**Background**
Schools teach programming to groups of pupils aged ten and up, who build what they program. They need a small two-wheeled driving base that a group can assemble by hand in one lesson, drive, take apart and change. They already own bricks, pins and plug-in devices of an 8 mm building system.

**Goals**
- Carry 0.2 kg of bricks on a bed of at least 75 x 60 mm.
- Reach 0.6 m/s fully loaded on a level classroom floor within one second, and turn on the spot.
- Know the angle of each wheel to 5 degrees from the moment of switching on.
- Read colours on the floor and show simple signs to the pupils.
- Drive for 1.5 hours on a charge, and charge from a 5 V USB lead. The battery comes out without tools.
- Survive being pushed along by hand while switched off, and a 200 N pull on a drive's output.

**Constraints**
- At most 220 mm long, 200 mm wide and 120 mm high, cables included, to fit the storage tray. At most 500 g without load.
- Building system: 8 mm pitch, pins of 4.8 mm with 6 mm collars, cross axles of 4.8 mm.
- Six sockets for plug-in devices, counting any that the base itself uses: six-pole keyed plugs, 1.27 mm contact pitch, 7.3 V nominal supply.
- Dry rooms, 10 to 35 °C.
- 200,000 a year, at a factory cost of at most 60 euros.
- We are a maker of teaching toys with a toolroom, presses for plastics and sheet metal, a machine shop and assembly lines. Our suppliers offer castings, turned and sintered parts, extrusions, springs, rubber, circuit boards, motors and batteries.

The designer's answer:

### What the floor asks of the wheels
I budget 420 g for the base. With 0.2 kg of bricks that makes 0.62 kg, or 6.1 N. If the nose slides and carries about half of it, friction of 0.3 costs 0.9 N. Pulling away at 1 m/s² costs another 0.6 N. Each of two driven wheels then needs 1.5 N x 0.044 m / 2 = 0.033 N m on an 88 mm wheel. Steady driving needs 0.020 N m.

Two wheels with a motor each steer by their difference in speed and turn the base on the spot, so there is no steering gear.

### Skids or a caster
A caster would save most of the 0.9 N, but it adds a wheel, a swivel and their assembly, and it kicks the nose aside on each reversal. The cost aim decides for two moulded skid blocks, 80 mm apart. They slide on their lower front corners. The chassis slopes 15 degrees down to them from the tall wheels.

### Where the controller goes
The chassis is a perforated plate of 152 x 88 x 8 mm. The controller, battery, display and sockets share one hub of 88 x 56 x 32 mm. Laid lengthwise it would leave 152 - 88 = 64 mm of plate, 72 mm wide between side walls: too small for the bed either way round. Laid crosswise on the nose it leaves room for two side panels 88 mm long, with 72 mm between them. The load then sits close to the driven axle, where it adds grip.

An aluminium plate of the same form, with some 60 cm³ of material, would add about 100 g and use up the 500 g limit. ABS is stiff enough: 2 N of bricks bend the plate by well under 0.1 mm. Diamond pockets 3.2 mm deep in both faces keep its walls even.

### Two motors that must not splay
With gears, angle sensor and cable end, a drive is about 72 mm long. Two of them laid end to end, in line with the wheels, with 8 mm discs and 14 mm wheels, take 188 of the 200 mm and leave little for cables. So each motor lies along the chassis, and the gears turn the drive through 90 degrees.

Each motor hangs from two pins in one row, 40 mm from the centreline, while its wheel runs at 72 mm. A push of 10 N up on the wheel pries about the plate's edge at 43.9 mm. It pulls on the pins with 10 x 28.1 / 3.9 = 72 N, and two pins let go at about 50 N. A beam pinned under both motors stops this: it takes about 12 N, across its pins. It comes from the same mould as the eleven-hole beam under the nose.

### From 10,000 rpm to walking pace
A small brushed motor gives 5 mN m stalled and 10,000 rpm free. One worm stage could gear it down, but a steep reduction of that kind locks when a child pushes the base. Three open stages of 10:34, 10:40 and 10:40 teeth give 54.4:1 and turn back by hand.

At an assumed 67 % efficiency a wheel gets 0.18 N m stalled and 184 rpm free, or 0.85 m/s. A 56 mm wheel on this train would reach only 0.54 m/s. The drive is rated at 0.035 N m, just above the 0.033 needed. Stalled, each tyre could push with 4 N, more than it can grip under about 1.5 N of weight, so on the floor the wheels slip before the motors stall.

The first stage is a crown gear with a straight pinion, which needs no exact setting along the motor's shaft. At the output, 0.18 N m on a 10 mm radius puts 18 N on a tooth. Over 3.3 mm of width at module 0.5, with a form factor of 2.5, that is 27 MPa. Acetal yields near 65 MPa, so cut metal gears would only cost more. The output gear is glass-filled nylon, the crown nylon, the others acetal. The output gear's tip radius of 10.3 mm nearly fills the 24 mm housing.

The output runs in greased plastic journals about 7 mm across. The wheel's overhang puts some 3 N on the front one, a small load for it.

### A pull on the output
The acetal output disc has a square stub in the output gear, and a 1.2 mm coiled pin crosses both. At 200 N the pin bears on the 4 mm stub with 200 / (1.2 x 4) = 42 MPa. Its ends reach just 1 mm into the gear's hub on each side: 200 / (1.2 x 2) = 83 MPa, below the 110 MPa or so of moist glass-filled nylon, but with little to spare. The gear passes the pull to the front half of the case, so the two halves are welded round three sides of the head. A sleeve with two screws closes the motor's end.

### Knowing angle and colour
A ring magnet on the output and two Hall sensors read the wheel itself. The angle is absolute, and gear play doesn't enter into it. The colour sensor hangs under the plate, its face about 7 mm above the floor. A black hood keeps the light of its three lamps off the colour chip.

### Power and controls
Two lithium polymer cells give 7.3 V and 2.1 Ah. Two motors at about 0.3 A and electronics at 0.3 A draw 0.9 A, which lasts 2.3 hours. The pack latches into the hub's underside. A protection board opens at 4.3 A, with a 7 A fuse behind it, and a resettable fuse in each motor cuts a long stall. Twenty-five LEDs show signs, and four keys control the hub. The boards' LEDs, chips and fuses aren't in the model yet.

### Moulds for 200,000 a year
Every plastic piece of our own is injection moulded. Machining or printing would take too long for each piece, and moulds spread over this volume cost little. Most kinds of piece are ABS. Pins, axles and clips are acetal, since they must spring or slide. The tyres are TPE, moulded over their rims. Moulding asks for 0.6 degrees of draft, walls near 1.2 mm, and slides for holes in the sides. Motors, cells, sockets, plugs, speaker, magnets, screws and steel pins are bought.

### Ribbons, assembly and service
Three six-core ribbons of 250 mm run from the hub to the motors and the colour sensor. A crimped band behind each outlet keeps a pull off the solder. One of two clips on the right skid holds the sensor's ribbon clear of the tyre.

The factory fills each motor upside down in the front half of its case, welds it, then fits the sleeve. The hub is filled face down in its cover and closed by four screws from the battery bay. Pupils pin motors, skids, sensor and beams below the plate, panels and hub above, then push on the wheels and plug in the leads. A wheel comes off at about 50 N. A worn motor is replaced whole, because its gear case doesn't open again.

### Check against the brief
- **Building in one lesson:** to be timed with pupils; 24 pins go in at about 25 N each.
- **Load and bed:** met; 0.2 kg on 88 x 72 mm. The bed slopes 15 degrees, so loose bricks lean toward the hub, and ribbons cross about 30 mm above it.
- **Speed:** by calculation 0.75 m/s steady at 7.2 V and 0.66 m/s at 6.4 V; both rest on assumed friction and efficiency, so they must be measured.
- **0.6 m/s within a second:** to be tested. The torque suffices, but the tyres need friction of about 0.5, since the skids carry half the weight.
- **Turning on the spot:** to be tested. The skids drag 123 mm from the turning point, so each tyre must push with 0.9 x 123 / 144 = 0.8 N, which again needs friction of about 0.5.
- **Wheel angle:** to be tested; I expect an error of about 0.6 degrees from the sensors' place.
- **Floor colours:** to be tested, as the sensor looks down at a slant. Its front edge clears the floor by 4 mm, so door sills are out.
- **Signs and six sockets:** sockets met, three stay free; whether the signs can be read through the 1.2 mm cover is to be tested.
- **Running time:** 2.3 hours by calculation, to be tested.
- **USB charging, battery without tools:** met, but the plate covers the battery, so the hub must first be rocked off its four pins, with about 50 N at one end.
- **Pushing by hand:** no stage locks, but at 1 m/s the motors feed back about 8.5 V; that the switched-off bridges bear it has to be worked out.
- **200 N pull:** to be tested; by calculation the stub holds at 42 of acetal's 65 MPa and the gear's hub at 83 of some 110 MPa, but hub and weld need proof.
- **Size:** met; about 193 x 171 x 102 mm with ribbons.
- **Mass:** met by estimate; 420 g.
- **Building system and 7.3 V:** met; 8 mm pitch, 4.8 mm pins and axles, 6 mm collars, two 3.65 V cells.
- **Dry rooms, 10 to 35 °C:** met; the cells charge from 0 to 60 °C. The motors have no seals, so sand and water stay out of bounds.
- **Cost:** not costed; the 60 euros stay open until parts and moulds are quoted. Skids, moulded gears, brushed motors and the shared beam mould serve it.

design.py (build123d, millimetres) builds the pieces and their assembly, and ends with product, the parts list, where each made piece names the folder of its shop programs. Its other words: bodies: what moves as one, the first standing still; joins: how the copies of a body hold; joints: a tree, each at 0 in the pose drawn; couples: gears, screws, belts and cables; rolls: how it runs on the floor; cables: drawn only; order: each copy with the way it comes from, and how far; show: about six seconds of the product at work; along: threaded on before the wire is fixed; carries: the load of its use; yearly: how many are made in a year; spec: the ratings, loads, sizes and flows of such a product; drives: what moves each axis; tools: tool points with their payload. Part 1 of 3:

FILE: design.py
"""Two-wheeled classroom driving base: a perforated plate on two geared motors, a programmable hub on its nose, skids below."""

import math

from build123d import *


SIDES = -1, 1
CORNERS = [(a, b) for a in SIDES for b in SIDES]

# ---------------------------------------------------------------- the building system (Technic pin hole and cross axle)
PITCH = 8
CELL = PITCH / 2
PLAY = 0.1  # every face stands this far inside its cell
HALF = CELL - PLAY
BEAM_W = 7.4
HOLE_D = 4.9
RECESS_D = 6.2
LAND = 3.1  # from the middle of a hole to the floor of its recess
LIP_SLOT, LIP_ROOM = 1, 5.5  # room for a pin's lip behind a blind hole: along the hole and across it
BLIND = CELL + LAND  # from a cell's face to that slot
CORE_OUT, CORE_H = ((0.9, 2.7), (0.2, 1.4)), 2.5  # half of a core-out between two holes, and its depth
CROSS_D, CROSS_ARM = 4.9, 1.8
AXLE_D, AXLE_ARM = 4.8, 1.83  # precision moulded like the cross holes, to 0.02: about 50 N puts a wheel on or draws it
AXLE_NOTCH_AT, AXLE_NOTCH_W, AXLE_NOTCH_D = 5.2, 1.2, 4
BEAD_D, BEAD_RAMP = 4.76, 0.5  # two inside each cross hole; they click into a notch of the axle
PIN_D, PIN_BORE, PIN_SLOT, PIN_SLOT_L = 4.8, 3, 1.4, 6.7
PIN_COLLAR_D, PIN_COLLAR_H = 6, 1.6
PIN_LIP_D, PIN_LIP_AT, PIN_TIP_D = 5.4, 7.05, 4.6  # the lip is ramped both ways: about 25 N puts a pin in or draws it
PIN_RIB_D, PIN_RIB_W, PIN_RIB_SPAN = 4.96, 0.8, (2.5, 5.5)
AXLE_PIN_RIB_D = 5  # tighter, as friction alone keeps the clips at their angle
DRAFT = 0.6
LEAN = math.tan(math.radians(DRAFT))
LEAD_IN = 0.3
PRESS = 0.05
WALL, RIB = 1.2, 1.1  # of all shells
GATE_WELL_D, GATE_WELL_H, GATE_STUB_D = 2.8, 0.5, 1.4  # each gear's gate breaks off in a well, below its face
GATE_ROOM = 0.6  # an edge gate that lies inside a bore breaks off on a flat, this far from the bore's wall
PIN_GATE_X = RECESS_D / 2 - GATE_ROOM
DIRECTOR_W, DIRECTOR_H = 0.4, 0.3  # the ridge that melts in an ultrasonic weld

# ---------------------------------------------------------------- chassis
PLATE_HOLES = 19, 11
PLATE_POCKET, PLATE_POCKET_H, PLATE_SPRUE = 3.3, 3.2, (CELL, CELL)
PANEL_HOLES = 11, 3
PANEL_SKIN = 1.1
NOSE_BEAM_HOLES, LINK_HOLES = 11, 3
CLIP_REACH, CLIP_PRONG, CLIP_WINDOW_L, CLIP_WINDOW_W = 13, 1.8, 6, 3
CLIP_PIP_D, CLIP_PIP_H = 1.4, 2.2
WHEEL_D, WHEEL_W = 88, 14
TYRE_IN_D, TYRE_CROWN, TYRE_SHOULDER, TYRE_NUB_D = 78, 0.7, 2.5, 3
RIM_IN_D, RIM_D, RIM_W = 75, 79.6, 12.4
RIM_RIB_D, RIM_RIB_W = 82.4, 2
RIM_RING_D, RIM_RING_WALL = 24, 1.2
SPOKE_HOLES = 4
LUG_FOOT = 3, 8
LUG_HOLES = (3, 2), (2, 3), (3, 3)  # in pitches from the wheel's centre

# ---------------------------------------------------------------- motor: x from the output to the lead, z along the output, origin at mid-height
MOTOR_HALF = PITCH + HALF
MOTOR_SEAM, MOTOR_END = 20, 60
MOTOR_HOLES_X = -PITCH, PITCH, MOTOR_END - CELL
MOTOR_NOSE_R = 2
COLLAR_D, COLLAR_H, BACK_RING_D, BACK_HOLE_D = 23.6, 0.8, 8, 5.4
DISC_Z = 12.9, 19.9
DISC_POCKET_D, DISC_CORE_D = 4.8, 2.4  # they keep the walls of disc and journal even
WHEEL_AT, AXLE_OUT = DISC_Z[1] + PLAY + CELL, 1  # the wheel's middle; the axle's end stands this far out of it
AXLE_AT = WHEEL_AT - CELL + AXLE_OUT
STUB_W, STUB_R, STUB_END = 4, 0.8, -2.8  # the disc's square stub, which the output gear drives
CROSS_PIN_D, CROSS_PIN_BORE, CROSS_PIN_L, CROSS_PIN_Z = 1.2, 0.7, 6, -0.7  # through the gear's hub and the stub: it bears a pull of 250 N on the disc
CROSS_PIN_SEATS = 1.18, 1.25  # in the acetal stub and in the glass-filled hub: the coiled pin springs out by more than these holes scatter
DISC_BEADS, RIM_WAIST = AXLE_AT - AXLE_NOTCH_AT, AXLE_AT + AXLE_NOTCH_AT - WHEEL_AT
GEAR_ROOM, SEAT_BACK = 4.5, 3  # half the height and half the width between the closed seats of the pin holes
TONGUE_HALF, TONGUE_SEAT, TONGUE_END = 10.3, 3, 52  # the gear case inside the sleeve
END_FLOOR_X, END_SLOT_X = 51.1, 52.45  # the floors that close the sleeve's two end holes, and the slots before them
CASE_POSTS = (-10.6, -8.3), (7, 9.5)  # from x to x: they locate the halves and hold the encoder board
CASE_POST_W = 2
SEAT_RIBS_Y, SEAT_RIB_W, SEAT_RIB_H = (-9, 9), 0.8, 0.13  # crush ribs: by them the sleeve squeezes the halves shut
JOURNAL_D, SHOULDER_D, JOURNAL_END, BEARING_PLAY = 6.9, 7.6, -11, 0.12  # greased plastic journals: 0.07 m/s under 0.2 MPa
MAGNET_D, MAGNET_Z = 13, (-3.3, -1.8)
CAN_D, CAN_FLATS, CAN_L, CAN_CAP = 15.5, 12, 18.6, 3.5  # DC motor, size 030
CAN_FRONT, CAN_BOSS_D, CAN_BOSS_H, CAN_TAIL_D, SHAFT_D, SHAFT_L = 31.6, 4, 1, 3.4, 1.5, 4.5
CAN_TAB_Y, CAN_TAB_Z, CAN_TAB = 3.2, -1.5, (1.2, 0.3, 1.4)
CRADLE_W, CRADLE_RIB_Y, CRADLE_SIDE_X, SCREW_BLOCK_W = 9, 3.6, 42, 4.6
SMALL_BOARD_T = 0.8
ENCODER_BOARD, ENCODER_NOTCH = ((-10.4, 15), (-10.4, 10.4)), (10, 3.4)
LEAD_BOARD_X, LEAD_BOARD_HALF, LEAD_BOARD_NOTCH = CAN_FRONT + CAN_L, 9, (2.8, 4.6)  # it lies on the brush cap
LEAD_PAD_Z, LEAD_ROOM = 3.3, (4.4, 4.2)
ENCODER_WIRE_D, ENCODER_WIRE_Z, ENCODER_PAD_X = 0.6, -7.4, 13.6
ENCODER_WIRES_Y = -7.5, -6.2, 6.2, 7.5  # solid wires, straight from board to board in two lanes that no rib crosses
SCREW_D, SCREW_L, SCREW_HEAD_D, SCREW_HEAD_H = 2.2, 8, 4.2, 1.8
PILOT_D, CLEAR_D, WELL_D = 1.8, 2.5, 4.7  # for thread-forming screws in motors and hub
MOTOR_SCREW_X = TONGUE_END + 2

# ---------------------------------------------------------------- gear train of each motor, 54.4 to 1
PRESSURE_ANGLE, SHIFT, BACKLASH = 20, 0.35, 0.05  # pinions are shifted out and wheels in; backlash comes off every tooth
FINE_M, OUTPUT_M = 0.4, 0.5
PINION_TEETH, CROWN_TEETH, WHEEL_TEETH, OUTPUT_TEETH = 10, 34, 40, 40
CROWN_RATIO, WHEEL_RATIO, OUTPUT_RATIO = (n / PINION_TEETH for n in (CROWN_TEETH, WHEEL_TEETH, OUTPUT_TEETH))
COMPOUND_X = OUTPUT_M * (OUTPUT_TEETH + PINION_TEETH) / 2
CROWN_X = COMPOUND_X + FINE_M * (WHEEL_TEETH + PINION_TEETH) / 2
CROWN_RADII, CROWN_DISC_D, CROWN_DISC_T = (6.6, 7.7), 15.6, 1.2
GEAR_PIN_D, GEAR_PIN_L, GEAR_BOSS_D, GEAR_FLOAT, CROWN_HUB_D = 1.5, 14, 3.6, 0.15, 3.2
GEAR_BORE = 1.58  # precision moulded like the journals, to 0.02: with all play taken up, both spur stages keep a contact ratio over 1.1
GEAR_PIN_SEATS = 1.48, 1.53  # the pins are pressed into the top half, and the bottom half slips over them
GEAR_PINS = (COMPOUND_X, -6), (CROWN_X, -7)  # x, and z of the lower end
GEAR_GATE_X, OUTPUT_GATE_X = 4, 6.5
CROWN_FLOAT = 0.3, 0  # toward the pinion, with room for the nylon to swell, and away from it: the mesh pushes the crown onto its lower boss
WHEEL_Z, OUTPUT_Z = (-1.3, 0.5), (0.9, 4.2)  # the levels of the two spur stages
PINION_L, PINION_X, SHAFT_FLAT = 3, 30.4, 0.55  # the flat that keys the pinion, from the shaft's axis

# ---------------------------------------------------------------- hub: y along it from the USB end to the speaker end, z from its underside
HUB_X, HUB_Y, HUB_TOP, HUB_SEAM, HUB_R, HUB_EDGE = 28 - PLAY, 44 - PLAY, 32 - PLAY, 24, 3.2, 0.5
HUB_CORNERS = [(a * 3 * PITCH, b * 5 * PITCH) for a, b in CORNERS]
HUB_LEVELS = CELL, CELL + PITCH, CELL + 2 * PITCH
SIDE_COLUMN_Y, END_COLUMN_X, LOW_HOLE_Y, COLUMN_HALF, COLUMN_TOP = 32, 16, 16, 3.6, 23.6
SIDE_POCKET, SIDE_POCKET_RIB, CORNER_SLIT = (7, 5.4, 5), 0.9, (22, 38.5)
BAY_X, BAY_Y, BAY_TOP, BAY_R = 21.1, 37.1, 20, 1.5
DECK_TOP = BAY_TOP + WALL
BOARD_Z, BOARD_T, BOARD_HALF, BOARD_NOTCH = HUB_SEAM, 1.2, (25.3, 41.3), (19.8, 35.8)
BOARD_TOP = BOARD_Z + BOARD_T
HUB_SCREWS, HUB_SCREW_Z, HUB_BOSS_D = [(a * 14, b * 24) for a, b in CORNERS], 22.1, 4.6
PORTS_Y, PORT_W, PORT_H, PORT_L, PORT_WALL, PORT_KEY = (-16, 0, 16), 10.4, 5, 7.2, 0.8, (5, 0.8)
PORT_RISE = 26.5, 29  # the body's wall rises under the ports between these two y
PLUG_W, PLUG_H, PLUG_L, PLUG_IN, CONTACT_PITCH = 13.9, 7.5, 13.7, 5.85, 1.27  # six-pole Powered Up plug
PORT_LATCH_D, PORT_LATCH_AT = 1, (4.45, -3.8)  # the socket's two latches and the notches in the plug's sides
USB_Z, USB_W, USB_H, USB_L, USB_MOUTH = 28, 7.5, 2.5, 5, (8, 3)  # micro USB type B
LAMP_X, LAMP_D = 8, 1.6
KEYS_Y, RING_D, CENTRE_KEY_D, ARROW_END, ARROW_W, ARROW_SWITCH_X = 32, 16, 12.7, 21, 8, 15
RADIO_KEY, RADIO_KEY_D = (-16, -32), 8.4
RING_BORE = 14
KEY_GATE_X = RING_BORE / 2 - GATE_ROOM
GUIDE_L, GUIDE_H = 3, 1.5  # ribs under the cover that locate baffle and light ring
KEY_GAP, KEY_FLANGE, KEY_TRAVEL, KEY_STEM_D, RING_LUG = 0.15, 0.9, 0.25, 2.4, (4, 1)
KEY_LEDGE = HUB_TOP - WALL - 0.2  # the top of each flange: clear of the cover, so that no key holds its switch down
SWITCH_W, SWITCH_H, SWITCH_BODY_H, SWITCH_BUTTON_D, SWITCH_LEGS = 6, 4.3, 3.5, 3.5, (9, 4.5)
SWITCHES = (0, KEYS_Y), (-ARROW_SWITCH_X, KEYS_Y), (ARROW_SWITCH_X, KEYS_Y), RADIO_KEY
LED_ROWS, BAFFLE_WALL, BAFFLE_PEGS, BAFFLE_PEG_D = 5, 1.2, ((-12, -12), (12, 12)), 1.3
SPEAKER, SPEAKER_Y, SPEAKER_Z, SOUND_SLOT = (18, 2.5, 13), 39.8, 8.5, (4, 1.4)
LATCH_W, LATCH_H, LATCH_ARM_X, CATCH_X, CATCH_TOP, BARB, LATCH_TOP = 13, 7.2, (24.4, 25.6), 25.8, 9, 0.5, 11.5
LATCH_RIBS, LATCH_R = 3, 2
PACK_X, PACK_Y, PACK_RIM, LID_T = 19.9, 35.9, 18.7, 1
CELL_SIZE, CELL_Y = (36, 58, 8), 5
PACK_KEY_END = -39  # a rib on the pack's contact end runs in a channel of the bay; turned round, it meets the hub's underside
PACK_BOARD, PACK_BOARD_TOP, PACK_RIB_X = ((-18.5, 18.5), (-34.5, -25.4)), 17.5, 15.5
CELLS_TOP = PLAY + RIB + 2 * CELL_SIZE[2]
THERMISTOR, THERMISTOR_AT = (3.6, 20, 0.5), (-14.7, -13)  # on the upper cell
THERMISTOR_LEADS, THERMISTOR_WIRE_D, THERMISTOR_PAD_Y = 1.8, 0.3, -26.6
CONTACT_Y, CONTACT_PINS, CONTACT_STEP, CONTACT_WINDOW = -29.4, 4, 2.54, (11.5, 4)
LABEL, LABEL_AT = (19, 8, 0.1), (-1.5, 6.8)

# ---------------------------------------------------------------- colour sensor on the third lead
SENSOR_HALF, SENSOR_TOP, SENSOR_R, SENSOR_WINDOW_D = PITCH + HALF, 24 - PLAY, 2, 16
LENS_D, LENS_WALL, SENSOR_BOARD_Z, SENSOR_BOARD_HALF = 20, 1.1, 18, 10.3
SENSOR_POST_AT, SENSOR_POST_D, SENSOR_PAD_Y, SENSOR_LEAD_Z = 7.5, 2.6, -5.5, 9
HOOD_D, HOOD_BORE, HOOD_NOSE_D, HOOD_MOUTH_D = 7, 4.2, 5.8, 3.2  # a black tube screens the colour chip from the lamps
EYE_RIM, EYE_R, EYE_FLAT = 1.4, 2.5, 1.9  # its lens looks at a spot of 7 mm; a flat on the rim takes the gate
EYE_SEAT = 0.6  # the hood grips the front of the rim; the gate lies behind, in the wider bore
EYE_Z = SENSOR_TOP - WALL + EYE_SEAT

# ---------------------------------------------------------------- the build: places on the plate, from its middle; x to the nose, y to the left
AXLE_X, AXLE_Z, MOTOR_Y, EDGE_Y = -64, -16, 48, 40
HUB_AT, PANEL_X, PANEL_PINS_X = 48, -32, (-56, -24)
NOSE_BEAM_X, NOSE_PIN_Y, SKID_X = 72, 24, 48
SENSOR_X = 32
TIE_X = AXLE_X + PITCH  # a beam under both motors keeps the wheels from splaying
CLIP_ANGLE = 132
SKID_TOE = SKID_X + PITCH + HALF - AXLE_X, PITCH + HALF  # ahead of and below the wheels' axis
TILT = math.degrees(math.asin(WHEEL_D / 2 / math.hypot(*SKID_TOE)) - math.atan2(SKID_TOE[1], SKID_TOE[0]))
CORE_D, CORE_PITCH, CORES = 1.2, 1.25, 6  # the ribbon, 7.5 x 1.2: six round cores without the web that joins them
RIBBON_STEP = 3
RIBBON_HALF = CORES * CORE_PITCH / 2, CORE_D / 2
BAND_T, BAND_L = 0.4, 2  # crimped on each ribbon behind its slot, it takes a pull off the solder
SPEAKER_SOCKET, SPEAKER_SOCKET_AT, SPEAKER_PLUG, SPEAKER_PITCH = (4.3, 4.2, 1.4), (8, 38.4), (3.8, 2.8, 1.2), 1.2  # JST ACH, two poles, under the main board
SPEAKER_LOOP_X, SPEAKER_LOOP_R = 7, 2.2  # the slack by which the lead is plugged in while the hub is open
CELL_TABS, CELL_PAD_Y, CELL_WIRE_D = ((-12, 0), (-8.5, 0), (8.5, 1), (12, 1)), -27.5, 1.1  # x and which cell
# each lead: points on its middle line, each with the way across the ribbon there; all three are 250 long, but slack that lies under the plate is left out
RIGHT_LEAD = [((6, -1, 34), (-0.1, 1, 0)), ((-3, -7, 42), (-0.5, 0.8, -0.2)), ((-14, -16, 47), (-0.7, 0.7, -0.2)), ((-21, -28, 49), (-1, 0.3, -0.1)), ((-22, -40, 46), (-1, 0, 0)),
              ((-21, -51, 39), (-0.9, 0.2, -0.2)), ((-20, -60, 28), (-0.7, 0.6, -0.4)), ((-13, -63, 18), (-0.4, 0.9, -0.3)), ((-3, -66, 11), (-0.6, 0.5, -0.6)), ((5, -74, 1), (-0.9, 0, -0.4)),
              ((7, -85, -9), (-1, 0, 0)), ((5, -91, -18), (-0.9, 0, 0.4)), ((2, -87, -23), (-0.6, 0, 0.8)), ((1, -76, -22), (-0.2, 0, 1)), ((1, -63, -18), (0, -0.2, 1)), ((1, -53, -16), (0, 0, 1))]
LEFT_LEAD = [((6, 16, 34), (0, 1, 0)), ((1, 16, 42), (0, 1, 0)), ((-7, 17, 48), (0, 1, 0)), ((-20, 19, 50), (0.1, 1, 0)), ((-37, 23, 49), (0.2, 1, 0)), ((-49, 25.5, 47), (0.2, 1, 0)),
             ((-54, 26.5, 44.5), (0.2, 1, 0)), ((-56, 27, 40.5), (0.2, 1, 0)), ((-53.5, 27, 36.5), (0.1, 1, 0)), ((-48, 27, 35.5), (0, 1, 0)), ((-38, 28, 37), (-0.3, 1, -0.1)), ((-28, 36, 39), (-0.6, 0.8, -0.2)), ((-17, 44, 38), (-0.5, 0.8, -0.4)),
             ((-1, 52, 34), (-0.4, 0.8, -0.4)), ((14, 58, 31), (-0.3, 1, -0.2)), ((25, 58, 23), (0, 1, 0)), ((29, 55, 8), (0, 1, 0)), ((24, 52, -7), (0.4, 0.8, -0.4)), ((12, 49, -15), (0.1, 0.3, -1))]
SENSOR_LEAD = [((5, -19, 34), (-0.5, 0.8, -0.2)), ((0, -29, 37), (-0.8, 0.1, -0.5)), ((0, -40, 36), (-0.8, 0, -0.5)), ((5, -51, 32), (-0.7, -0.4, -0.4)), ((17, -58, 26), (-0.5, -0.7, -0.4)),
               ((34, -62, 16), (-0.4, -0.8, -0.4)), ((48, -65, 7), (-0.3, -0.9, -0.3)), ((54, -65, -1), (-0.2, -0.9, -0.3)), ((51, -64, -7), (0, -0.5, -0.9)), ((43, -62.8, -8.2), (0, 0, -1)),
               ((35, -62, -8.5), (0, 0, -1)), ((30, -55, -9), (0, 0, -1)), ((30, -40, -10), (-0.3, 0, -1)), ((31, -26, -12), (-0.9, 0, -0.4))]

# ================================================================ features that many pieces share
BASE = Align.CENTER, Align.CENTER, Align.MIN
HERE = [(0, 0, 0)]
CUT = Mode.SUBTRACT


def row(count, step=PITCH):
    return [(k - (count - 1) / 2) * step for k in range(count)]


def about(half, middle=0):
    return middle - half, middle + half


def facing(at, way, across=None):
    """A place whose z points along way."""
    return Location(Plane(at, x_dir=across, z_dir=way))


def put(shape, places, mode=Mode.ADD):
    with Locations(*places):
        add(shape, mode=mode)


def block(x, y, z, mode=Mode.ADD, places=HERE):
    """A box between two values on each axis."""
    with Locations(*places), Locations(tuple((a + b) / 2 for a, b in (x, y, z))):
        Box(*(abs(b - a) for a, b in (x, y, z)), mode=mode)


def drafted(outline, z0, z1, mode=Mode.ADD, places=HERE):
    """An outline drawn out from z0 to z1, narrowing by the draft."""
    with BuildPart() as prism:
        way = math.copysign(1, z1 - z0)
        extrude(outline, abs(z1 - z0), dir=(0, 0, way))
        draft(prism.faces().filter_by(Plane.XY, reverse=True), Plane((0, 0, 0), z_dir=(0, 0, way)), DRAFT)
    put(Pos(Z=z0) * prism.part, places, mode)


def parted(outline, places=HERE):
    """An outline one beam thick, drafted both ways from the parting in its middle."""
    with BuildPart() as prism:
        drafted(outline, 0, HALF)
        mirror(about=Plane.XY)
    put(prism.part, places)


def oblong(x, y, r=0):
    with BuildSketch() as outline, Locations((sum(x) / 2, sum(y) / 2)):
        sides = abs(x[1] - x[0]), abs(y[1] - y[0])
        RectangleRounded(*sides, r) if r else Rectangle(*sides)
    return outline.sketch


def slot(length, width, angle=0):
    with BuildSketch() as outline:
        SlotOverall(length, width, rotation=angle)
    return outline.sketch


def disc_outline(d):
    with BuildSketch() as outline:
        Circle(d / 2)
    return outline.sketch


def turned(*profile):
    """The solid that a closed line of (radius, z) makes about Z."""
    with BuildPart() as solid:
        with BuildSketch(Plane.XZ):
            with BuildLine():
                Polyline(*profile, close=True)
            make_face()
        revolve(axis=Axis.Z)
    return solid.part


def post(d, z0, z1, mode=Mode.ADD, places=HERE):
    """A boss or cored hole that is d across at z0 and narrows by the draft toward z1."""
    put(turned((0, z0), (d / 2, z0), (d / 2 - LEAN * abs(z1 - z0), z1), (0, z1)), places, mode)


def rod(d, z0, z1, mode=Mode.ADD, places=HERE):
    with Locations(*places), Locations((0, 0, (z0 + z1) / 2)):
        Cylinder(d / 2, abs(z1 - z0), mode=mode)


def lead_in(d, z, way, places=HERE):
    """The chamfer at the mouth z of a bore of d that runs on along way."""
    put(turned((0, z), (d / 2 + LEAD_IN, z), (d / 2 - LEAD_IN, z + way * 2 * LEAD_IN), (0, z + way * 2 * LEAD_IN)), places, CUT)


def gate_well(x, z, way):
    """A well that runs into the face z along way, with the longest stub that its gate may leave."""
    post(GATE_WELL_D, z, z + way * GATE_WELL_H, CUT, [(x, 0)])
    post(GATE_STUB_D, z + way * GATE_WELL_H, z + way * PLAY, places=[(x, 0)])


def energy_director(x, y, r, z, way):
    """The ridge of a weld, standing on z along way, round an outline with these half sizes."""
    with BuildPart(mode=Mode.PRIVATE) as ridge:
        with BuildSketch(Plane.XZ):
            Polygon((x - DIRECTOR_W / 2, z), (x + DIRECTOR_W / 2, z), (x, z + way * DIRECTOR_H), align=None)
        sweep(path=(Pos(Z=z) * oblong(about(x), about(y), r)).wire())
    add(ridge.part)


def pin_holes(places):
    """Technic pin holes through one cell, with a recess at each mouth."""
    mouth = [(HOLE_D / 2 + LEAN * LAND, LAND), (RECESS_D / 2, LAND), (RECESS_D / 2 + LEAN, CELL), (0, CELL)]
    put(turned((HOLE_D / 2, 0), *mouth, *[(r, -z) for r, z in mouth[::-1]]), places, CUT)


def blind_pin_hole(past=PLAY):
    """A Technic pin hole cored from one side; it opens into a slot or room, where the pin's lip catches."""
    r = HOLE_D / 2
    return turned((0, -LAND - past), (r - LEAN * (LAND + past), -LAND - past), (r + LEAN * LAND, LAND), (RECESS_D / 2, LAND), (RECESS_D / 2 + LEAN, CELL), (0, CELL))


def blind_pin_holes(places, past=PLAY):
    put(blind_pin_hole(past), places, CUT)


def core_outs(places, sides=SIDES):
    """Pairs of small pockets between two holes that lie along the place's x."""
    with BuildSketch() as outline:
        Polygon(*CORE_OUT[::-1], *[(-x, y) for x, y in CORE_OUT], align=None)
    with BuildPart() as pockets:
        for s in sides:
            drafted(outline.sketch, s * CELL, s * (HALF - CORE_H), places=PolarLocations(0, 2))
    put(pockets.part, places, CUT)


def cross(d, arm):
    with BuildSketch() as section:
        Rectangle(d, arm)
        Rectangle(arm, d)
        Circle(d / 2, mode=Mode.INTERSECT)
    return section.sketch


def cross_bar(d, arm, ease):
    """One of a cross's two bars, along X and grown by ease."""
    with BuildSketch() as section:
        Rectangle(d + ease, arm + ease)
        Circle((d + ease) / 2, mode=Mode.INTERSECT)
    return section.sketch


def cross_slot(mouth, waist):
    """One slot of a cross hole, from a mouth to where it is narrowest."""
    with BuildPart() as core:
        drafted(cross_bar(CROSS_D, CROSS_ARM, 2 * LEAN * abs(mouth - waist)), mouth, waist)
    return core.part


def bead(z):
    """The ring of which a cross hole keeps a bead at the ends of a slot."""
    root = CROSS_D / 2 + PLAY
    return turned((BEAD_D / 2, z), (root, z - BEAD_RAMP), (root, z + BEAD_RAMP))


def cross_hole(z0, z1, waist=0):
    """Technic cross hole along Z with a lead-in at each mouth and two beads at its waist."""
    slots = [cross_slot(z, waist) for z in (z0, z1)]
    with BuildPart(mode=Mode.PRIVATE) as core:
        add(slots)
        add(bead(waist), mode=CUT)
    add(core.part, mode=CUT)
    put(slots, [Rot(Z=90)], CUT)
    for z, way in ((z0, 1), (z1, -1)):
        lead_in(2 * (CROSS_ARM - LEAD_IN), z, way)


def cross_axle(z0, z1, notches):
    """Technic cross axle along Z with eased ends, notched at these levels."""
    r, ease, floor, half = AXLE_D / 2 + PLAY, 2 * LEAD_IN, AXLE_NOTCH_D / 2, AXLE_NOTCH_W / 2
    with BuildPart() as axle:
        extrude(Pos(Z=z0) * cross(AXLE_D, AXLE_ARM), z1 - z0)
        add(turned((0, z0), (r - ease, z0), (r, z0 + ease), (r, z1 - ease), (r - ease, z1), (0, z1)), mode=Mode.INTERSECT)
        put(turned((floor, -half / 2), (CELL, -2 * half), (CELL, 2 * half), (floor, half / 2)), [(0, 0, z) for z in notches], CUT)
    return axle.part


# ================================================================ chassis
def make_base_plate():
    xs, ys = (row(n) for n in PLATE_HOLES)
    edge = [facing((x, s * ys[-1], 0), (0, s, 0), (1, 0, 0)) for x in xs[1::2] for s in SIDES]
    edge += [facing((s * xs[-1], y, 0), (s, 0, 0), (0, 1, 0)) for y in ys[1::2] for s in SIDES]
    face = [(x, y) for i, x in enumerate(xs) for j, y in enumerate(ys) if (abs(x) < xs[-1] and abs(y) < ys[-1]) or i % 2 == j % 2 == 0]
    with BuildPart() as plate:
        extrude(oblong(about(xs[-1] + HALF), about(ys[-1] + HALF), HALF), HALF, both=True)
        blind_pin_holes(edge)
        pin_holes(face)
        for s in SIDES:
            drafted(oblong(about(RECESS_D / 2), about(LIP_SLOT / 2)), s * CELL, 0, CUT, [place * Pos(Z=-LAND - LIP_SLOT / 2) * Rot(X=90) for place in edge])
            # diamond pockets keep the walls even; the one under the sprue stays filled
            spots = [Pos(x, y) * Rot(Z=45) for x in row(len(xs) - 3) for y in row(len(ys) - 3) if (x, y) != PLATE_SPRUE or s > 0]
            drafted(oblong(about(PLATE_POCKET / 2), about(PLATE_POCKET / 2)), s * CELL, s * (HALF - PLATE_POCKET_H), CUT, spots)
    return plate.part


def panel_edge_holes():
    xs, ys = (row(n) for n in PANEL_HOLES)
    return [facing((x, s * PITCH, 0), (0, s, 0)) for x in xs[2:-2] for s in SIDES] + [facing((s * xs[-1], y, 0), (s, 0, 0)) for y in ys for s in SIDES]


def make_side_panel():
    xs = row(PANEL_HOLES[0])
    end, boss, rail = xs[-1], xs[-2], xs[2:-2]
    inner = PITCH - LAND
    with BuildPart() as panel:
        with BuildSketch(Plane.YZ):  # the two end beams
            SlotOverall(2 * (PITCH + HALF), 2 * HALF)
        extrude(amount=end + HALF, both=True)
        block(about(end - LAND), about(2 * PITCH), about(CELL), CUT)
        parted(oblong(about(rail[-1] + HALF - LEAD_IN), about(PITCH + HALF)))  # the two rails
        parted(oblong(about(end - LAND + PLAY), about(PITCH + LEAD_IN)))
        parted(slot(2 * (PITCH + HALF), 2 * HALF, 90), [(s * boss, 0) for s in SIDES])
        with BuildSketch(mode=Mode.PRIVATE) as hollow:  # the back, with room for the lips of the pins
            Rectangle(2 * (boss - CELL), 2 * inner)
            Rectangle(2 * (end - LAND), 2 * (LAND - PLAY))
        drafted(hollow.sketch, -HALF, HALF - PANEL_SKIN, CUT)
        drafted(oblong(about(LIP_SLOT / 2 + PLAY / 2), about(LAND - PLAY)), -HALF, HALF - PANEL_SKIN, CUT, GridLocations(2 * (end - LAND - LIP_SLOT / 2), 2 * PITCH, 2, 2))
        pin_holes([(a * boss, b * PITCH) for a, b in CORNERS])
        blind_pin_holes(panel_edge_holes())
        core_outs([facing((x + CELL, s * PITCH, 0), (0, s, 0), (1, 0, 0)) for x in rail[:-1] for s in SIDES], (1,))
        core_outs([facing((s * end, y, 0), (s, 0, 0), (0, 1, 0)) for y in row(2) for s in SIDES], (1,))
    return panel.part


def beam(holes):
    with BuildPart() as bar:
        parted(slot((holes - 1) * PITCH + BEAM_W, BEAM_W))
        pin_holes([(x, 0) for x in row(holes)])
        core_outs([(x, 0) for x in row(holes - 1)])
    return bar.part


def make_nose_beam():
    return beam(NOSE_BEAM_HOLES)


def make_link():
    return beam(LINK_HOLES)


def skid_corner_holes():
    return [facing((a * PITCH, b * PITCH, 0), (0, b, 0)) for a, b in CORNERS]


def make_skid_block():
    with BuildPart() as skid:
        with BuildSketch(Plane.XZ):
            SlotOverall(2 * (PITCH + HALF), 2 * HALF)
        extrude(amount=PITCH + HALF, both=True)
        for s in SIDES:  # slots part the four corner tubes from the cross
            drafted(oblong((PITCH - LAND - PLAY, 2 * PITCH), about(PITCH - LAND + LEAN * CELL)), s * CELL, 0, CUT, PolarLocations(0, 2))
        parted(slot(2 * (PITCH + HALF), 2 * HALF))
        pin_holes([(0, 0), *PolarLocations(PITCH, 4)])
        core_outs(PolarLocations(CELL, 4))
        blind_pin_holes(skid_corner_holes())
    return skid.part


def make_cable_clip():
    gap, r = HALF - CLIP_PRONG, BEAM_W / 2
    with BuildPart() as clip:
        parted(slot(CLIP_REACH + r, BEAM_W), [((CLIP_REACH - r) / 2, 0)])
        block((r, CLIP_REACH + PLAY), about(CELL), about(gap), CUT)  # the jaws take the ribbon flat between them
        rod(CLIP_PIP_D, -gap, CLIP_PIP_H - gap, places=[(CLIP_REACH - CLIP_PIP_D, 0)])  # a pip keeps it in
        with BuildSketch():
            with Locations((r + CLIP_WINDOW_L / 2, 0)):
                SlotOverall(CLIP_WINDOW_L, CLIP_WINDOW_W)
        extrude(amount=CELL, both=True, mode=CUT)
        cross_hole(-HALF, HALF)
    return clip.part


def pin_end(rib_d):
    """One springy half of a friction pin, along +Z from the middle of its collar."""
    r, bore, tip = PIN_D / 2, PIN_BORE / 2, PITCH - PLAY
    crest = PIN_LIP_AT + PIN_LIP_D / 2 - r
    with BuildPart() as end:
        add(turned((bore, 0), (r, 0), (r, PIN_LIP_AT), (PIN_LIP_D / 2, crest), (PIN_LIP_D / 2, crest + PLAY / 2), (PIN_TIP_D / 2, tip), (bore, tip)))
        with BuildSketch():  # the lips stand out only where the jaws can give
            Ellipse(PIN_LIP_D / 2 + PLAY, r + PLAY / 4)
        extrude(amount=PITCH, mode=Mode.INTERSECT)
        with BuildSketch(Plane.XY.offset(PIN_RIB_SPAN[0])):  # friction ribs
            Circle(rib_d / 2)
            Circle(bore, mode=CUT)
            Rectangle(PITCH, PIN_RIB_W, mode=Mode.INTERSECT)
        extrude(amount=PIN_RIB_SPAN[1] - PIN_RIB_SPAN[0])
        with BuildSketch(Plane.XZ):
            with Locations((0, tip)):
                SlotOverall(2 * PIN_SLOT_L, PIN_SLOT, rotation=90)
        extrude(amount=CELL, both=True, mode=CUT)
    return end.part


def make_friction_pin():
    with BuildPart() as pin:
        add(pin_end(PIN_RIB_D))
        mirror(about=Plane.XY)
        Cylinder(PIN_COLLAR_D / 2, PIN_COLLAR_H)
        block((PIN_GATE_X, CELL), about(CELL), about(PIN_COLLAR_H / 2), CUT)  # the flat that takes the gate
        Hole(PIN_BORE / 2)
    return pin.part


def make_axle_pin():
    with BuildPart() as pin:
        add(pin_end(AXLE_PIN_RIB_D))
        add(cross_axle(PLAY - 2 * PITCH, PIN_COLLAR_H / 2, about(CELL, -PITCH)))  # a notch under each clip
        rod(PIN_COLLAR_D, 0, PIN_COLLAR_H / 2)
    return pin.part


def make_axle():
    return cross_axle(PLAY - PITCH, PITCH - PLAY, about(AXLE_NOTCH_AT))


def rim_band():
    """The band of the rim with the rib that keys the tyre."""
    lean = LEAN * RIM_W / 2
    half = [(RIM_IN_D / 2 + lean, RIM_W / 2), (RIM_D / 2 - lean, RIM_W / 2), (RIM_D / 2, RIM_RIB_W / 2), (RIM_RIB_D / 2, RIM_RIB_W / 2)]
    return turned((RIM_IN_D / 2, 0), *half, *[(r, -z) for r, z in half[::-1]])


def make_rim():
    lug = [(i * PITCH, j * PITCH) for i, j in LUG_HOLES]
    quarters = PolarLocations(0, 4)
    r, lean = RIM_RING_D / 2, LEAN * HALF
    ring = [(r - lean, HALF), (r - RIM_RING_WALL + lean, HALF), (r - RIM_RING_WALL, RIM_RING_WALL / 2), (BEAM_W / 2, RIM_RING_WALL / 2)]
    with BuildSketch() as lug_outline:
        Polygon(*lug[::-1], align=None)
        offset(amount=BEAM_W / 2)
    with BuildSketch() as lug_foot, Locations(Rot(Z=45) * Pos(RIM_IN_D / 2 - LUG_FOOT[0] / 4, 0)):
        Rectangle(*LUG_FOOT)
    with BuildPart() as rim:
        add(rim_band())
        parted(oblong(about(RIM_IN_D / 2 + 2 * LEAD_IN), about(BEAM_W / 2)), PolarLocations(0, 2, angular_range=180))
        parted(lug_outline.sketch, quarters)
        parted(lug_foot.sketch, quarters)
        add(turned((r, 0), *ring, *[(a, -z) for a, z in ring[::-1]]))
        pin_holes([turn * Pos(*at) for turn in quarters for at in [*lug, *((k * PITCH, 0) for k in range(1, SPOKE_HOLES + 1))]])
        core_outs([turn * Pos(k * PITCH + CELL, 0) for turn in quarters for k in range(1, SPOKE_HOLES)])
        cross_hole(-HALF, HALF, RIM_WAIST)
    return rim.part


def make_tyre():
    r, half = WHEEL_D / 2, WHEEL_W / 2
    with BuildPart() as tyre:
        with BuildSketch(Plane.XZ) as section:
            with BuildLine():
                Polyline((r - TYRE_CROWN, half), (TYRE_IN_D / 2, half), (TYRE_IN_D / 2, -half), (r - TYRE_CROWN, -half))
                ThreePointArc((r - TYRE_CROWN, -half), (r, 0), (r - TYRE_CROWN, half))
            make_face()
            fillet(section.vertices().group_by(Axis.X)[-1], TYRE_SHOULDER)
        revolve(axis=Axis.Z)
        rod(TYRE_NUB_D, RIM_W / 2, half, places=[(TYRE_IN_D / 2, 0)])
        add(rim_band(), mode=CUT)
    return tyre.part


# ================================================================ gears
CROSS_PIN = Pos(Z=CROSS_PIN_Z) * Rot(X=90)


def involute(angle):
    return math.tan(angle) - angle


def tooth_angle(module, teeth, shift, radius):
    """Half the angle that a tooth takes up at that radius."""
    alpha, pitch = math.radians(PRESSURE_ANGLE), module * teeth / 2
    thick = module * (math.pi / 2 + 2 * shift * math.tan(alpha)) - BACKLASH
    return thick / (2 * pitch) + involute(alpha) - involute(math.acos(min(1, pitch * math.cos(alpha) / radius)))


def gear_radii(module, teeth, shift):
    """Root and tip."""
    return module * (teeth / 2 + shift - 1.25), module * (teeth / 2 + shift + 0.95)


def spur(module, teeth, shift):
    """Outline of an involute gear with a tooth on +X."""
    root, tip = gear_radii(module, teeth, shift)
    start = max(root, module * teeth / 2 * math.cos(math.radians(PRESSURE_ANGLE)))
    flank = [(r, tooth_angle(module, teeth, shift, r)) for r in (start, (start + tip) / 2, tip)]
    with BuildSketch() as outline:
        with BuildLine():
            for k in range(teeth):
                def at(r, a):
                    return r * math.cos(a + k * math.tau / teeth), r * math.sin(a + k * math.tau / teeth)
                foot = flank[0][1]
                ThreePointArc(*[at(r, -a) for r, a in flank])
                Line(at(tip, -flank[2][1]), at(*flank[2]))
                ThreePointArc(*[at(r, a) for r, a in flank])
                gap = [(start, foot), (root, foot), (root, math.tau / teeth - foot), (start, math.tau / teeth - foot)]
                Polyline(*[at(*p) for p in (gap if start > root else gap[1:3])])
        make_face()
    return outline.sketch


def teeth(module, count, shift, z0, z1):
    extrude(Pos(Z=z0) * spur(module, count, shift), z1 - z0, dir=(0, 0, 1))


def crown_levels():
    """Root and tip of the crown's teeth, under the motor's axis."""
    root, tip = gear_radii(FINE_M, PINION_TEETH, SHIFT)
    return -tip - FINE_M / 4, -root - FINE_M / 2


def crown_tooth():
    """At each radius it is the rack that the pinion rolls on there."""
    floor, top = crown_levels()
    with BuildPart() as tooth:
        for radius in CROWN_RADII:
            rolling = radius / CROWN_RATIO
            slope = math.tan(math.acos(FINE_M * PINION_TEETH / 2 * math.cos(math.radians(PRESSURE_ANGLE)) / rolling))
            half = math.pi * radius / CROWN_TEETH - rolling * tooth_angle(FINE_M, PINION_TEETH, SHIFT, rolling) - BACKLASH
            side = [(half - slope * (z + rolling), z) for z in (floor, top)]
            with BuildSketch(Plane.YZ.offset(radius)):
                Polygon(*side, *[(-y, z) for y, z in side[::-1]], align=None)
        loft(ruled=True)
    return tooth.part


def make_motor_pinion():
    with BuildPart() as pinion:
        teeth(FINE_M, PINION_TEETH, SHIFT, 0, PINION_L)
        Hole((SHAFT_D - PRESS) / 2)
        block((SHAFT_FLAT, SHAFT_D / 2), about(SHAFT_D / 2), (0, PINION_L))
        lead_in(SHAFT_D - PRESS, 0, 1)
    return pinion.part


def make_crown_gear():
    floor = crown_levels()[0]
    with BuildPart() as gear:
        rod(CROWN_DISC_D, floor - CROWN_DISC_T, floor)
        put(crown_tooth(), PolarLocations(0, CROWN_TEETH))
        teeth(FINE_M, PINION_TEETH, SHIFT, floor, OUTPUT_Z[0])
        post(CROWN_HUB_D, *OUTPUT_Z)  # a long hub, so that the tooth load can't tip it
        Hole(GEAR_BORE / 2)
        lead_in(GEAR_BORE, OUTPUT_Z[1], -1)
        gate_well(GEAR_GATE_X, floor - CROWN_DISC_T, 1)
    return gear.part


def make_compound_gear():
    with BuildPart() as gear:
        teeth(FINE_M, WHEEL_TEETH, -SHIFT, *WHEEL_Z)
        teeth(OUTPUT_M, PINION_TEETH, SHIFT, WHEEL_Z[1], OUTPUT_Z[1])
        Hole(GEAR_BORE / 2)
        lead_in(GEAR_BORE, OUTPUT_Z[1], -1)
        gate_well(GEAR_GATE_X, WHEEL_Z[0], 1)
    return gear.part


def stub_outline(ease=0):
    return oblong(about((STUB_W + ease) / 2), about((STUB_W + ease) / 2), STUB_R + ease / 2)


def make_output_gear():
    socket_floor = STUB_END - 2 * PLAY
    back = socket_floor - RIB - JOURNAL_END
    with BuildPart() as gear:
        teeth(OUTPUT_M, OUTPUT_TEETH, -SHIFT, *OUTPUT_Z)
        post(SHOULDER_D, OUTPUT_Z[0], MAGNET_Z[1])
        post(JOURNAL_D, MAGNET_Z[1], JOURNAL_END)
        chamfer(gear.edges().sort_by(Axis.Z)[0], LEAD_IN)
        drafted(stub_outline(-PRESS), OUTPUT_Z[1], socket_floor, CUT)
        chamfer(gear.faces().sort_by(Axis.Z)[-1].inner_wires()[0].edges(), LEAD_IN)
        drafted(cross(CROSS_D + LEAN * back, CROSS_ARM + LEAN * back), JOURNAL_END, JOURNAL_END + back, CUT)
        rod(CROSS_PIN_SEATS[1], *about(CELL), CUT, [CROSS_PIN])
        for s in SIDES:
            lead_in(CROSS_PIN_SEATS[1], s * SHOULDER_D / 2, -s, [CROSS_PIN])
        gate_well(OUTPUT_GATE_X, OUTPUT_Z[1], -1)
    return gear.part


def make_output_disc():
    ease, floor = 2 * LEAN * (DISC_Z[1] - DISC_Z[0]), AXLE_AT - PITCH
    with BuildPart() as axle_hole:  # its floor stops the axle; its two beads are stripped off the core
        drafted(cross_bar(CROSS_D, CROSS_ARM, ease), DISC_Z[1], floor)
        add(bead(DISC_BEADS), mode=CUT)
        drafted(cross_bar(CROSS_D, CROSS_ARM, ease), DISC_Z[1], floor, places=[Rot(Z=90)])
        post(DISC_CORE_D, floor, OUTPUT_Z[1] + WALL)
    with BuildPart() as disc:
        post(COLLAR_D, *DISC_Z)
        chamfer(disc.edges().sort_by(Axis.Z)[-1], LEAD_IN)
        post(BEAM_W, DISC_Z[0], OUTPUT_Z[1])  # its journal, which stops on the output gear
        chamfer(disc.edges().sort_by(Axis.Z)[0], LEAD_IN)
        drafted(stub_outline(), OUTPUT_Z[1], STUB_END)
        chamfer(disc.faces().sort_by(Axis.Z)[0].edges(), LEAD_IN)
        rod(CROSS_PIN_SEATS[0], *about(CELL), CUT, [CROSS_PIN])
        post(DISC_POCKET_D, DISC_Z[0], DISC_Z[1] - WALL, CUT, PolarLocations(PITCH, 4, 45))
        blind_pin_holes([Pos(Z=DISC_Z[1] - HALF) * place for place in PolarLocations(PITCH, 4)])
        add(axle_hole.part, mode=CUT)
        lead_in(2 * (CROSS_ARM - LEAD_IN), DISC_Z[1], -1)
    return disc.part


# ================================================================ motor housing and what it holds
def motor_side_holes(xs, levels):
    return [facing((x, s * PITCH, level * PITCH), (0, s, 0)) for x in xs for level in levels for s in SIDES]


def lip_slots(xs):
    """The slots behind the side holes at these x, as (x, y) spans."""
    return [(about(LIP_ROOM / 2, x), about((LIP_SLOT + PLAY) / 2, s * (PITCH - LAND - LIP_SLOT / 2))) for x in xs for s in SIDES]


def seam_ridge():
    """The ridge of the weld that shuts the gear case round three sides of its head, so that a pull on the disc can't lever the halves apart"""
    middle = MOTOR_HALF - WALL / 2
    with BuildPart() as ring:
        energy_director(MOTOR_SEAM, middle, WALL / 2, 0, -1)
    with BuildPart() as ridge:
        put(ring.part, [(MOTOR_SEAM - middle, 0)])
        split(bisect_by=Plane.YZ.offset(MOTOR_SEAM - WALL), keep=Keep.BOTTOM)
    return ridge.part

def gear_case(side):
    """The half of the white gear case on the disc's side (1) or at the back (-1), drawn toward +z and then turned to its side."""
    room, inner, floor = MOTOR_HALF - WALL, TONGUE_HALF - RIB, MOTOR_HALF - RIB
    flat, tail = CAN_FLATS / 2, CAN_FRONT + CAN_L
    shoulders = {1: (OUTPUT_Z[1] + GEAR_FLOAT, OUTPUT_Z[1] + CROWN_FLOAT[0]), -1: (GEAR_FLOAT - WHEEL_Z[0], CROWN_DISC_T - crown_levels()[0] + CROWN_FLOAT[1])}[side]
    with BuildPart() as case:
        with BuildSketch(Plane.XZ) as outline:
            Polygon((-MOTOR_HALF, 0), (MOTOR_SEAM - PLAY, 0), (MOTOR_SEAM - PLAY, MOTOR_HALF), (LEAN * MOTOR_HALF - MOTOR_HALF, MOTOR_HALF), align=None)
            fillet(outline.vertices().group_by(Axis.Y)[-1].sort_by(Axis.X)[0], MOTOR_NOSE_R)
        extrude(amount=MOTOR_HALF, both=True)
        block((MOTOR_SEAM - PLAY, TONGUE_END), about(TONGUE_HALF), (0, TONGUE_HALF))
        block((MOTOR_SEAM - PLAY, MOTOR_SEAM + TONGUE_SEAT), about(room - PLAY), (0, room - PLAY))
        with BuildSketch(*[Plane.XZ.offset(y) for y in SEAT_RIBS_Y]), Locations((MOTOR_SEAM - PLAY, room - PLAY)):
            Polygon((0, 0), (TONGUE_SEAT, 0), (TONGUE_SEAT / 2, SEAT_RIB_H), (0, SEAT_RIB_H), align=None)
        extrude(amount=SEAT_RIB_W / 2, both=True)
        drafted(oblong((-room, MOTOR_SEAM - WALL), about(room)), 0, floor, CUT)
        drafted(oblong((0, MOTOR_END), about(inner)), 0, inner, CUT)
        block((END_FLOOR_X - PLAY, TONGUE_END), about(TONGUE_HALF), (0, COLUMN_HALF + 2 * PLAY), CUT)
        # seats of the pin holes, closed toward the gears and tied to the bearing
        for a, b in CORNERS:
            drafted(oblong(about(COLUMN_HALF, a * PITCH), (b * SEAT_BACK, b * (room + RIB / 2))), floor, GEAR_ROOM)
            drafted(oblong((a * (SEAT_BACK - LEAD_IN), a * PITCH), (b * (SEAT_BACK - PLAY), b * (SEAT_BACK + RIB))), floor, GEAR_ROOM + PLAY)
        blind_pin_holes(motor_side_holes(MOTOR_HOLES_X[:2], [1]), LEAD_IN / 2)
        # bosses of the two gear pins
        for (x, low), shoulder in zip(GEAR_PINS, shoulders):
            post(GEAR_BOSS_D, floor if x < MOTOR_SEAM else inner, shoulder, places=[(x, 0)])
            rod(GEAR_PIN_SEATS[side < 0], 0, low + GEAR_PIN_L if side > 0 else LEAD_IN - low, CUT, [(x, 0)])
            lead_in(GEAR_PIN_SEATS[side < 0], shoulder, 1, [(x, 0)])
        # cradle: a front wall for the motor's boss, ribs under its flat and, in the top half, at its sides, a screw block behind
        drafted(oblong((CAN_FRONT - RIB, CAN_FRONT + LEAN * inner), about(CRADLE_W / 2)), inner, 0)
        put(turned((0, -WALL - PLAY), (CAN_BOSS_D / 2 + PLAY / 2, -WALL - PLAY), (CAN_BOSS_D / 2 + PLAY / 2, 0), (0, 0)), [facing((CAN_FRONT + PLAY, 0, 0), (1, 0, 0))], CUT)
        for s in SIDES:
            drafted(oblong((CAN_FRONT - PLAY, CRADLE_SIDE_X), about(RIB / 2, s * CRADLE_RIB_Y)), inner, flat)
            if side > 0:
                drafted(oblong(about(RIB / 2 + PLAY, CRADLE_SIDE_X), (s * CAN_D / 2, s * (inner + LEAD_IN))), inner, 0)
        drafted(oblong((MOTOR_SCREW_X - SCREW_L - 2, TONGUE_END), about(SCREW_BLOCK_W / 2)), inner, flat)
        block((tail + PLAY, TONGUE_END - PLAY), about(SCREW_BLOCK_W / 2 - PLAY), (LEAD_BOARD_NOTCH[1] + 2 * PLAY, flat))
        post(PILOT_D, 0, MOTOR_SCREW_X - SCREW_L - 1 - TONGUE_END, CUT, [facing((TONGUE_END, 0, PITCH), (1, 0, 0))])
        # bearing of the output: it tapers as its journal does
        bore = BEARING_PLAY + (BEAM_W - 2 * LEAN * (DISC_Z[0] - MOTOR_HALF) if side > 0 else JOURNAL_D - 2 * LEAN * (MAGNET_Z[1] + GEAR_ROOM))
        post(bore + 2 * WALL, floor, GEAR_ROOM - (PLAY if side > 0 else 0))
        if side > 0:
            rod(COLLAR_D, MOTOR_HALF - MOTOR_NOSE_R / 2, MOTOR_HALF + COLLAR_H)
            rod(COLLAR_D - 2 * KEY_FLANGE, MOTOR_HALF, MOTOR_HALF + COLLAR_H, CUT)
            post(bore, MOTOR_HALF, OUTPUT_Z[1], CUT)
            lead_in(bore, MOTOR_HALF, -1)
            for x, s in [(x, s) for x in CASE_POSTS for s in SIDES]:
                drafted(oblong(x, (s * (room - CASE_POST_W), s * (room + LEAD_IN))), GEAR_ROOM, 0)
                drafted(oblong((x[0] + PLAY / 2, x[1] - PLAY / 2), (s * (room - CASE_POST_W + PLAY / 2), s * (room - PLAY / 2))), 0, SMALL_BOARD_T - GEAR_ROOM)
            chamfer(case.edges().group_by(Axis.Z)[0], LEAD_IN)
        else:
            rod(BACK_RING_D, MOTOR_HALF, MOTOR_HALF + COLLAR_H)
            post(bore, GEAR_ROOM, PLAY - JOURNAL_END, CUT)
            lead_in(bore, GEAR_ROOM, 1)
            rod(BACK_HOLE_D, -JOURNAL_END, MOTOR_HALF + COLLAR_H, CUT)
            add(seam_ridge())
        # the slots for the pins' lips are cored from outside, and notch the collar
        for x, y in lip_slots(MOTOR_HOLES_X[:2]):
            drafted(oblong(x, y), MOTOR_HALF, PITCH - LIP_ROOM / 2, CUT)
            block(about(CELL, sum(x) / 2), y, (MOTOR_HALF, DISC_Z[0]), CUT)
        if side < 0:
            mirror(about=Plane.XY, mode=Mode.REPLACE)
    return case.part


def make_gear_case_top():
    return gear_case(1)


def make_gear_case_bottom():
    return gear_case(-1)


def end_slot(s):
    """Room for the lip of the pin in one of the sleeve's end holes, cored from the side."""
    with BuildPart() as slit:
        outline = oblong(about(LIP_SLOT / 2), about(LIP_ROOM / 2 + PLAY))
        drafted(outline, s * MOTOR_HALF, s * (PITCH - LIP_ROOM / 2), places=[facing((END_SLOT_X, 0, 0), (0, 1, 0), (1, 0, 0))])
    return slit.part


def make_motor_sleeve():
    x, along = MOTOR_HOLES_X[2], [facing((0, 0, 0), (1, 0, 0), (0, 1, 0))]
    with BuildPart() as sleeve:
        with BuildSketch(Plane.XZ) as outline:
            add(oblong((MOTOR_SEAM, MOTOR_END - PLAY), about(MOTOR_HALF)))
            fillet(outline.vertices().group_by(Axis.X)[-1], HALF - 2 * LEAD_IN)
        extrude(amount=MOTOR_HALF, both=True)
        drafted(oblong(about(MOTOR_HALF - WALL), about(MOTOR_HALF - WALL)), MOTOR_SEAM, TONGUE_END, CUT, along)
        seat = MOTOR_END - PLAY - WALL
        drafted(oblong(*map(about, LEAD_ROOM)), TONGUE_END, seat - BAND_L, CUT, along)
        drafted(slot(*[2 * (half + BAND_T) for half in RIBBON_HALF]), seat - BAND_L, seat, CUT, along)  # the band wedges in this pocket
        block((x, MOTOR_END), *[about(half + PLAY) for half in RIBBON_HALF], CUT)  # the lead's slot
        blind_pin_holes([facing((x, s * PITCH, 0), (1, 0, 0)) for s in SIDES])
        for s in SIDES:
            # each end hole has a floor, and a slot for its pin's lip that is cored from the side
            block((END_FLOOR_X, TONGUE_END), (s * LEAD_ROOM[0], s * (MOTOR_HALF - WALL)), about(COLUMN_HALF))
            add(end_slot(s), mode=CUT)
            slots = [(0, t * (PITCH - LAND - LIP_SLOT / 2)) for t in SIDES]
            drafted(oblong((x - LAND, MOTOR_END + 1), about(LIP_SLOT / 2 + PLAY / 2)), s * (MOTOR_HALF + PLAY), s * (PITCH - LAND), CUT, slots)
            screw = [facing((0, 0, s * PITCH), (1, 0, 0))]
            post(WELL_D, MOTOR_END, MOTOR_SCREW_X, CUT, screw)
            rod(CLEAR_D, TONGUE_END, MOTOR_SCREW_X, CUT, screw)
        blind_pin_holes(motor_side_holes([x], SIDES))
    return sleeve.part


def make_dc_motor():
    with BuildPart() as motor:
        for inset, top, bottom in ((0, 0, CAN_CAP - CAN_L), (LEAD_IN, CAN_CAP - CAN_L, -CAN_L)):  # can and brush cap
            with BuildSketch(Plane.XY.offset(top)):
                Circle(CAN_D / 2 - inset)
                Rectangle(CAN_FLATS - 2 * inset, CAN_D, mode=Mode.INTERSECT)
            extrude(amount=bottom - top)
        fillet(motor.faces().sort_by(Axis.Z)[-1].edges(), 2 * LEAD_IN)
        rod(CAN_BOSS_D, 0, CAN_BOSS_H)
        rod(CAN_TAIL_D, -CAN_L, -CAN_L - CAN_BOSS_H)
        block(about(CAN_TAB[0] / 2), about(CAN_TAB[1] / 2), (-CAN_L - CAN_TAB[2], -CAN_L), places=[(CAN_TAB_Z, s * CAN_TAB_Y) for s in SIDES])
        rod(SHAFT_D + PLAY / 2, -CAN_L, CAN_BOSS_H, CUT)
    return motor.part


def make_rotor():
    with BuildPart() as shaft:
        rod(SHAFT_D, PLAY - CAN_L, SHAFT_L)
        chamfer(shaft.edges().sort_by(Axis.Z)[-1], LEAD_IN / 2)
        block((SHAFT_FLAT, SHAFT_D), about(SHAFT_D), (CAN_FRONT - PINION_X, SHAFT_L), CUT)
    return shaft.part


def dowel(d, length):
    with BuildPart() as pin:
        rod(d, 0, length)
        chamfer(pin.edges().filter_by(GeomType.CIRCLE), LEAD_IN / 2)
    return pin.part


def make_gear_pin():
    return dowel(GEAR_PIN_D, GEAR_PIN_L)


def make_cross_pin():
    with BuildPart() as pin:
        add(dowel(CROSS_PIN_D, CROSS_PIN_L))
        rod(CROSS_PIN_BORE, 0, CROSS_PIN_L, CUT)
    return pin.part


def make_magnet():
    with BuildPart() as magnet:
        rod(MAGNET_D, *MAGNET_Z)
        Hole((JOURNAL_D + PLAY) / 2)
    return magnet.part


def make_screw():
    r, head = SCREW_D / 2, SCREW_HEAD_D / 2
    with BuildPart() as screw:
        add(turned((0, -SCREW_L), (r / 5, -SCREW_L), (r, 0.8 * SCREW_D - SCREW_L), (r, 0), (head, 0), (head, 0.6 * SCREW_HEAD_H), (head * 2 / 3, SCREW_HEAD_H), (0, SCREW_HEAD_H)))
        extrude(Pos(Z=SCREW_HEAD_H / 2) * cross(SCREW_D, SCREW_D / 4), SCREW_HEAD_H, mode=CUT)
    return screw.part


def make_lead_band():
    """The ribbon runs through it along z."""
    with BuildPart() as band:
        with BuildSketch():
            SlotOverall(*[2 * (half + BAND_T) for half in RIBBON_HALF])
            SlotOverall(*[2 * half for half in RIBBON_HALF], mode=CUT)
        extrude(amount=BAND_L)
    return band.part


def make_encoder_board():
    with BuildPart() as board:
        with BuildSketch():
            add(oblong(*ENCODER_BOARD))
            add(oblong((ENCODER_NOTCH[0], MOTOR_SEAM), about(ENCODER_NOTCH[1]), 1), mode=CUT)  # clear of the compound gear's boss and the crown
            Circle(SHOULDER_D / 2, mode=CUT)
        extrude(amount=SMALL_BOARD_T)
    return board.part


def make_lead_board():
    with BuildPart() as board:
        with BuildSketch() as outline:
            Rectangle(2 * LEAD_BOARD_HALF, 2 * LEAD_BOARD_HALF)
            with GridLocations(0, 2 * (LEAD_BOARD_NOTCH[1] + CELL), 1, 2):
                RectangleRounded(2 * LEAD_BOARD_NOTCH[0], PITCH, 1, mode=CUT)
            Circle(CAN_TAIL_D / 2 + PLAY, mode=CUT)
            with Locations(*[(s * CAN_TAB_Y, CAN_TAB_Z) for s in SIDES]):
                Circle(CAN_TAB[0] / 2 + PLAY, mode=CUT)
        extrude(amount=SMALL_BOARD_T)
    return board.part


# ================================================================ hub
def hub_columns():
    """The foot of each column of three pin holes, on the cell behind its face; z points out, x up."""
    sides = [facing((a * (HUB_X - HALF), b * SIDE_COLUMN_Y, 0), (a, 0, 0), (0, 0, 1)) for a, b in CORNERS]
    return sides + [facing((a * END_COLUMN_X, b * (HUB_Y - HALF), 0), (0, b, 0), (0, 0, 1)) for a, b in CORNERS]


def hub_wall_holes():
    lows = [facing((a * (HUB_X - HALF), b * LOW_HOLE_Y, CELL), (a, 0, 0)) for a, b in CORNERS]
    return [column * Pos(X=z) for column in hub_columns() for z in HUB_LEVELS] + lows


def corner_slit(a, b):
    """Room for the lip of the pin under a corner, cored from the end wall."""
    with BuildPart() as slit:
        outline = oblong((a * CORNER_SLIT[0], a * (HUB_X + 1)), (BLIND - LEAN * PITCH, BLIND + LIP_SLOT))
        drafted(outline, b * HUB_Y, b * CORNER_SLIT[1], places=[facing((0, 0, 0), (0, 1, 0), (-1, 0, 0))])
    return slit.part


def port_rise(play=0):
    """The raised part of the body's long walls, under the ports."""
    top, foot = (y + play for y in PORT_RISE)
    with BuildPart() as rise:
        with BuildSketch(Plane.YZ.offset(HUB_X - WALL - play)):
            Polygon((-foot, HUB_SEAM), (foot, HUB_SEAM), (top, BOARD_TOP), (-top, BOARD_TOP), align=None)
        extrude(amount=WALL + 2 * play)
        mirror(about=Plane.YZ)
    return rise.part


def latch_corners(x0, x1, gap):
    """What the two round upper corners of a latch's pad leave free between x0 and x1, beyond a gap."""
    half, top = LATCH_W / 2 + gap, LATCH_H + gap
    with BuildPart() as corners:
        with BuildSketch(Plane.YZ.offset(x0)):
            add(oblong(about(half + PLAY), (LATCH_H - LATCH_R, top + PLAY)))
            add(oblong(about(half), about(top), LATCH_R + gap), mode=CUT)
        extrude(amount=x1 - x0)
    return corners.part
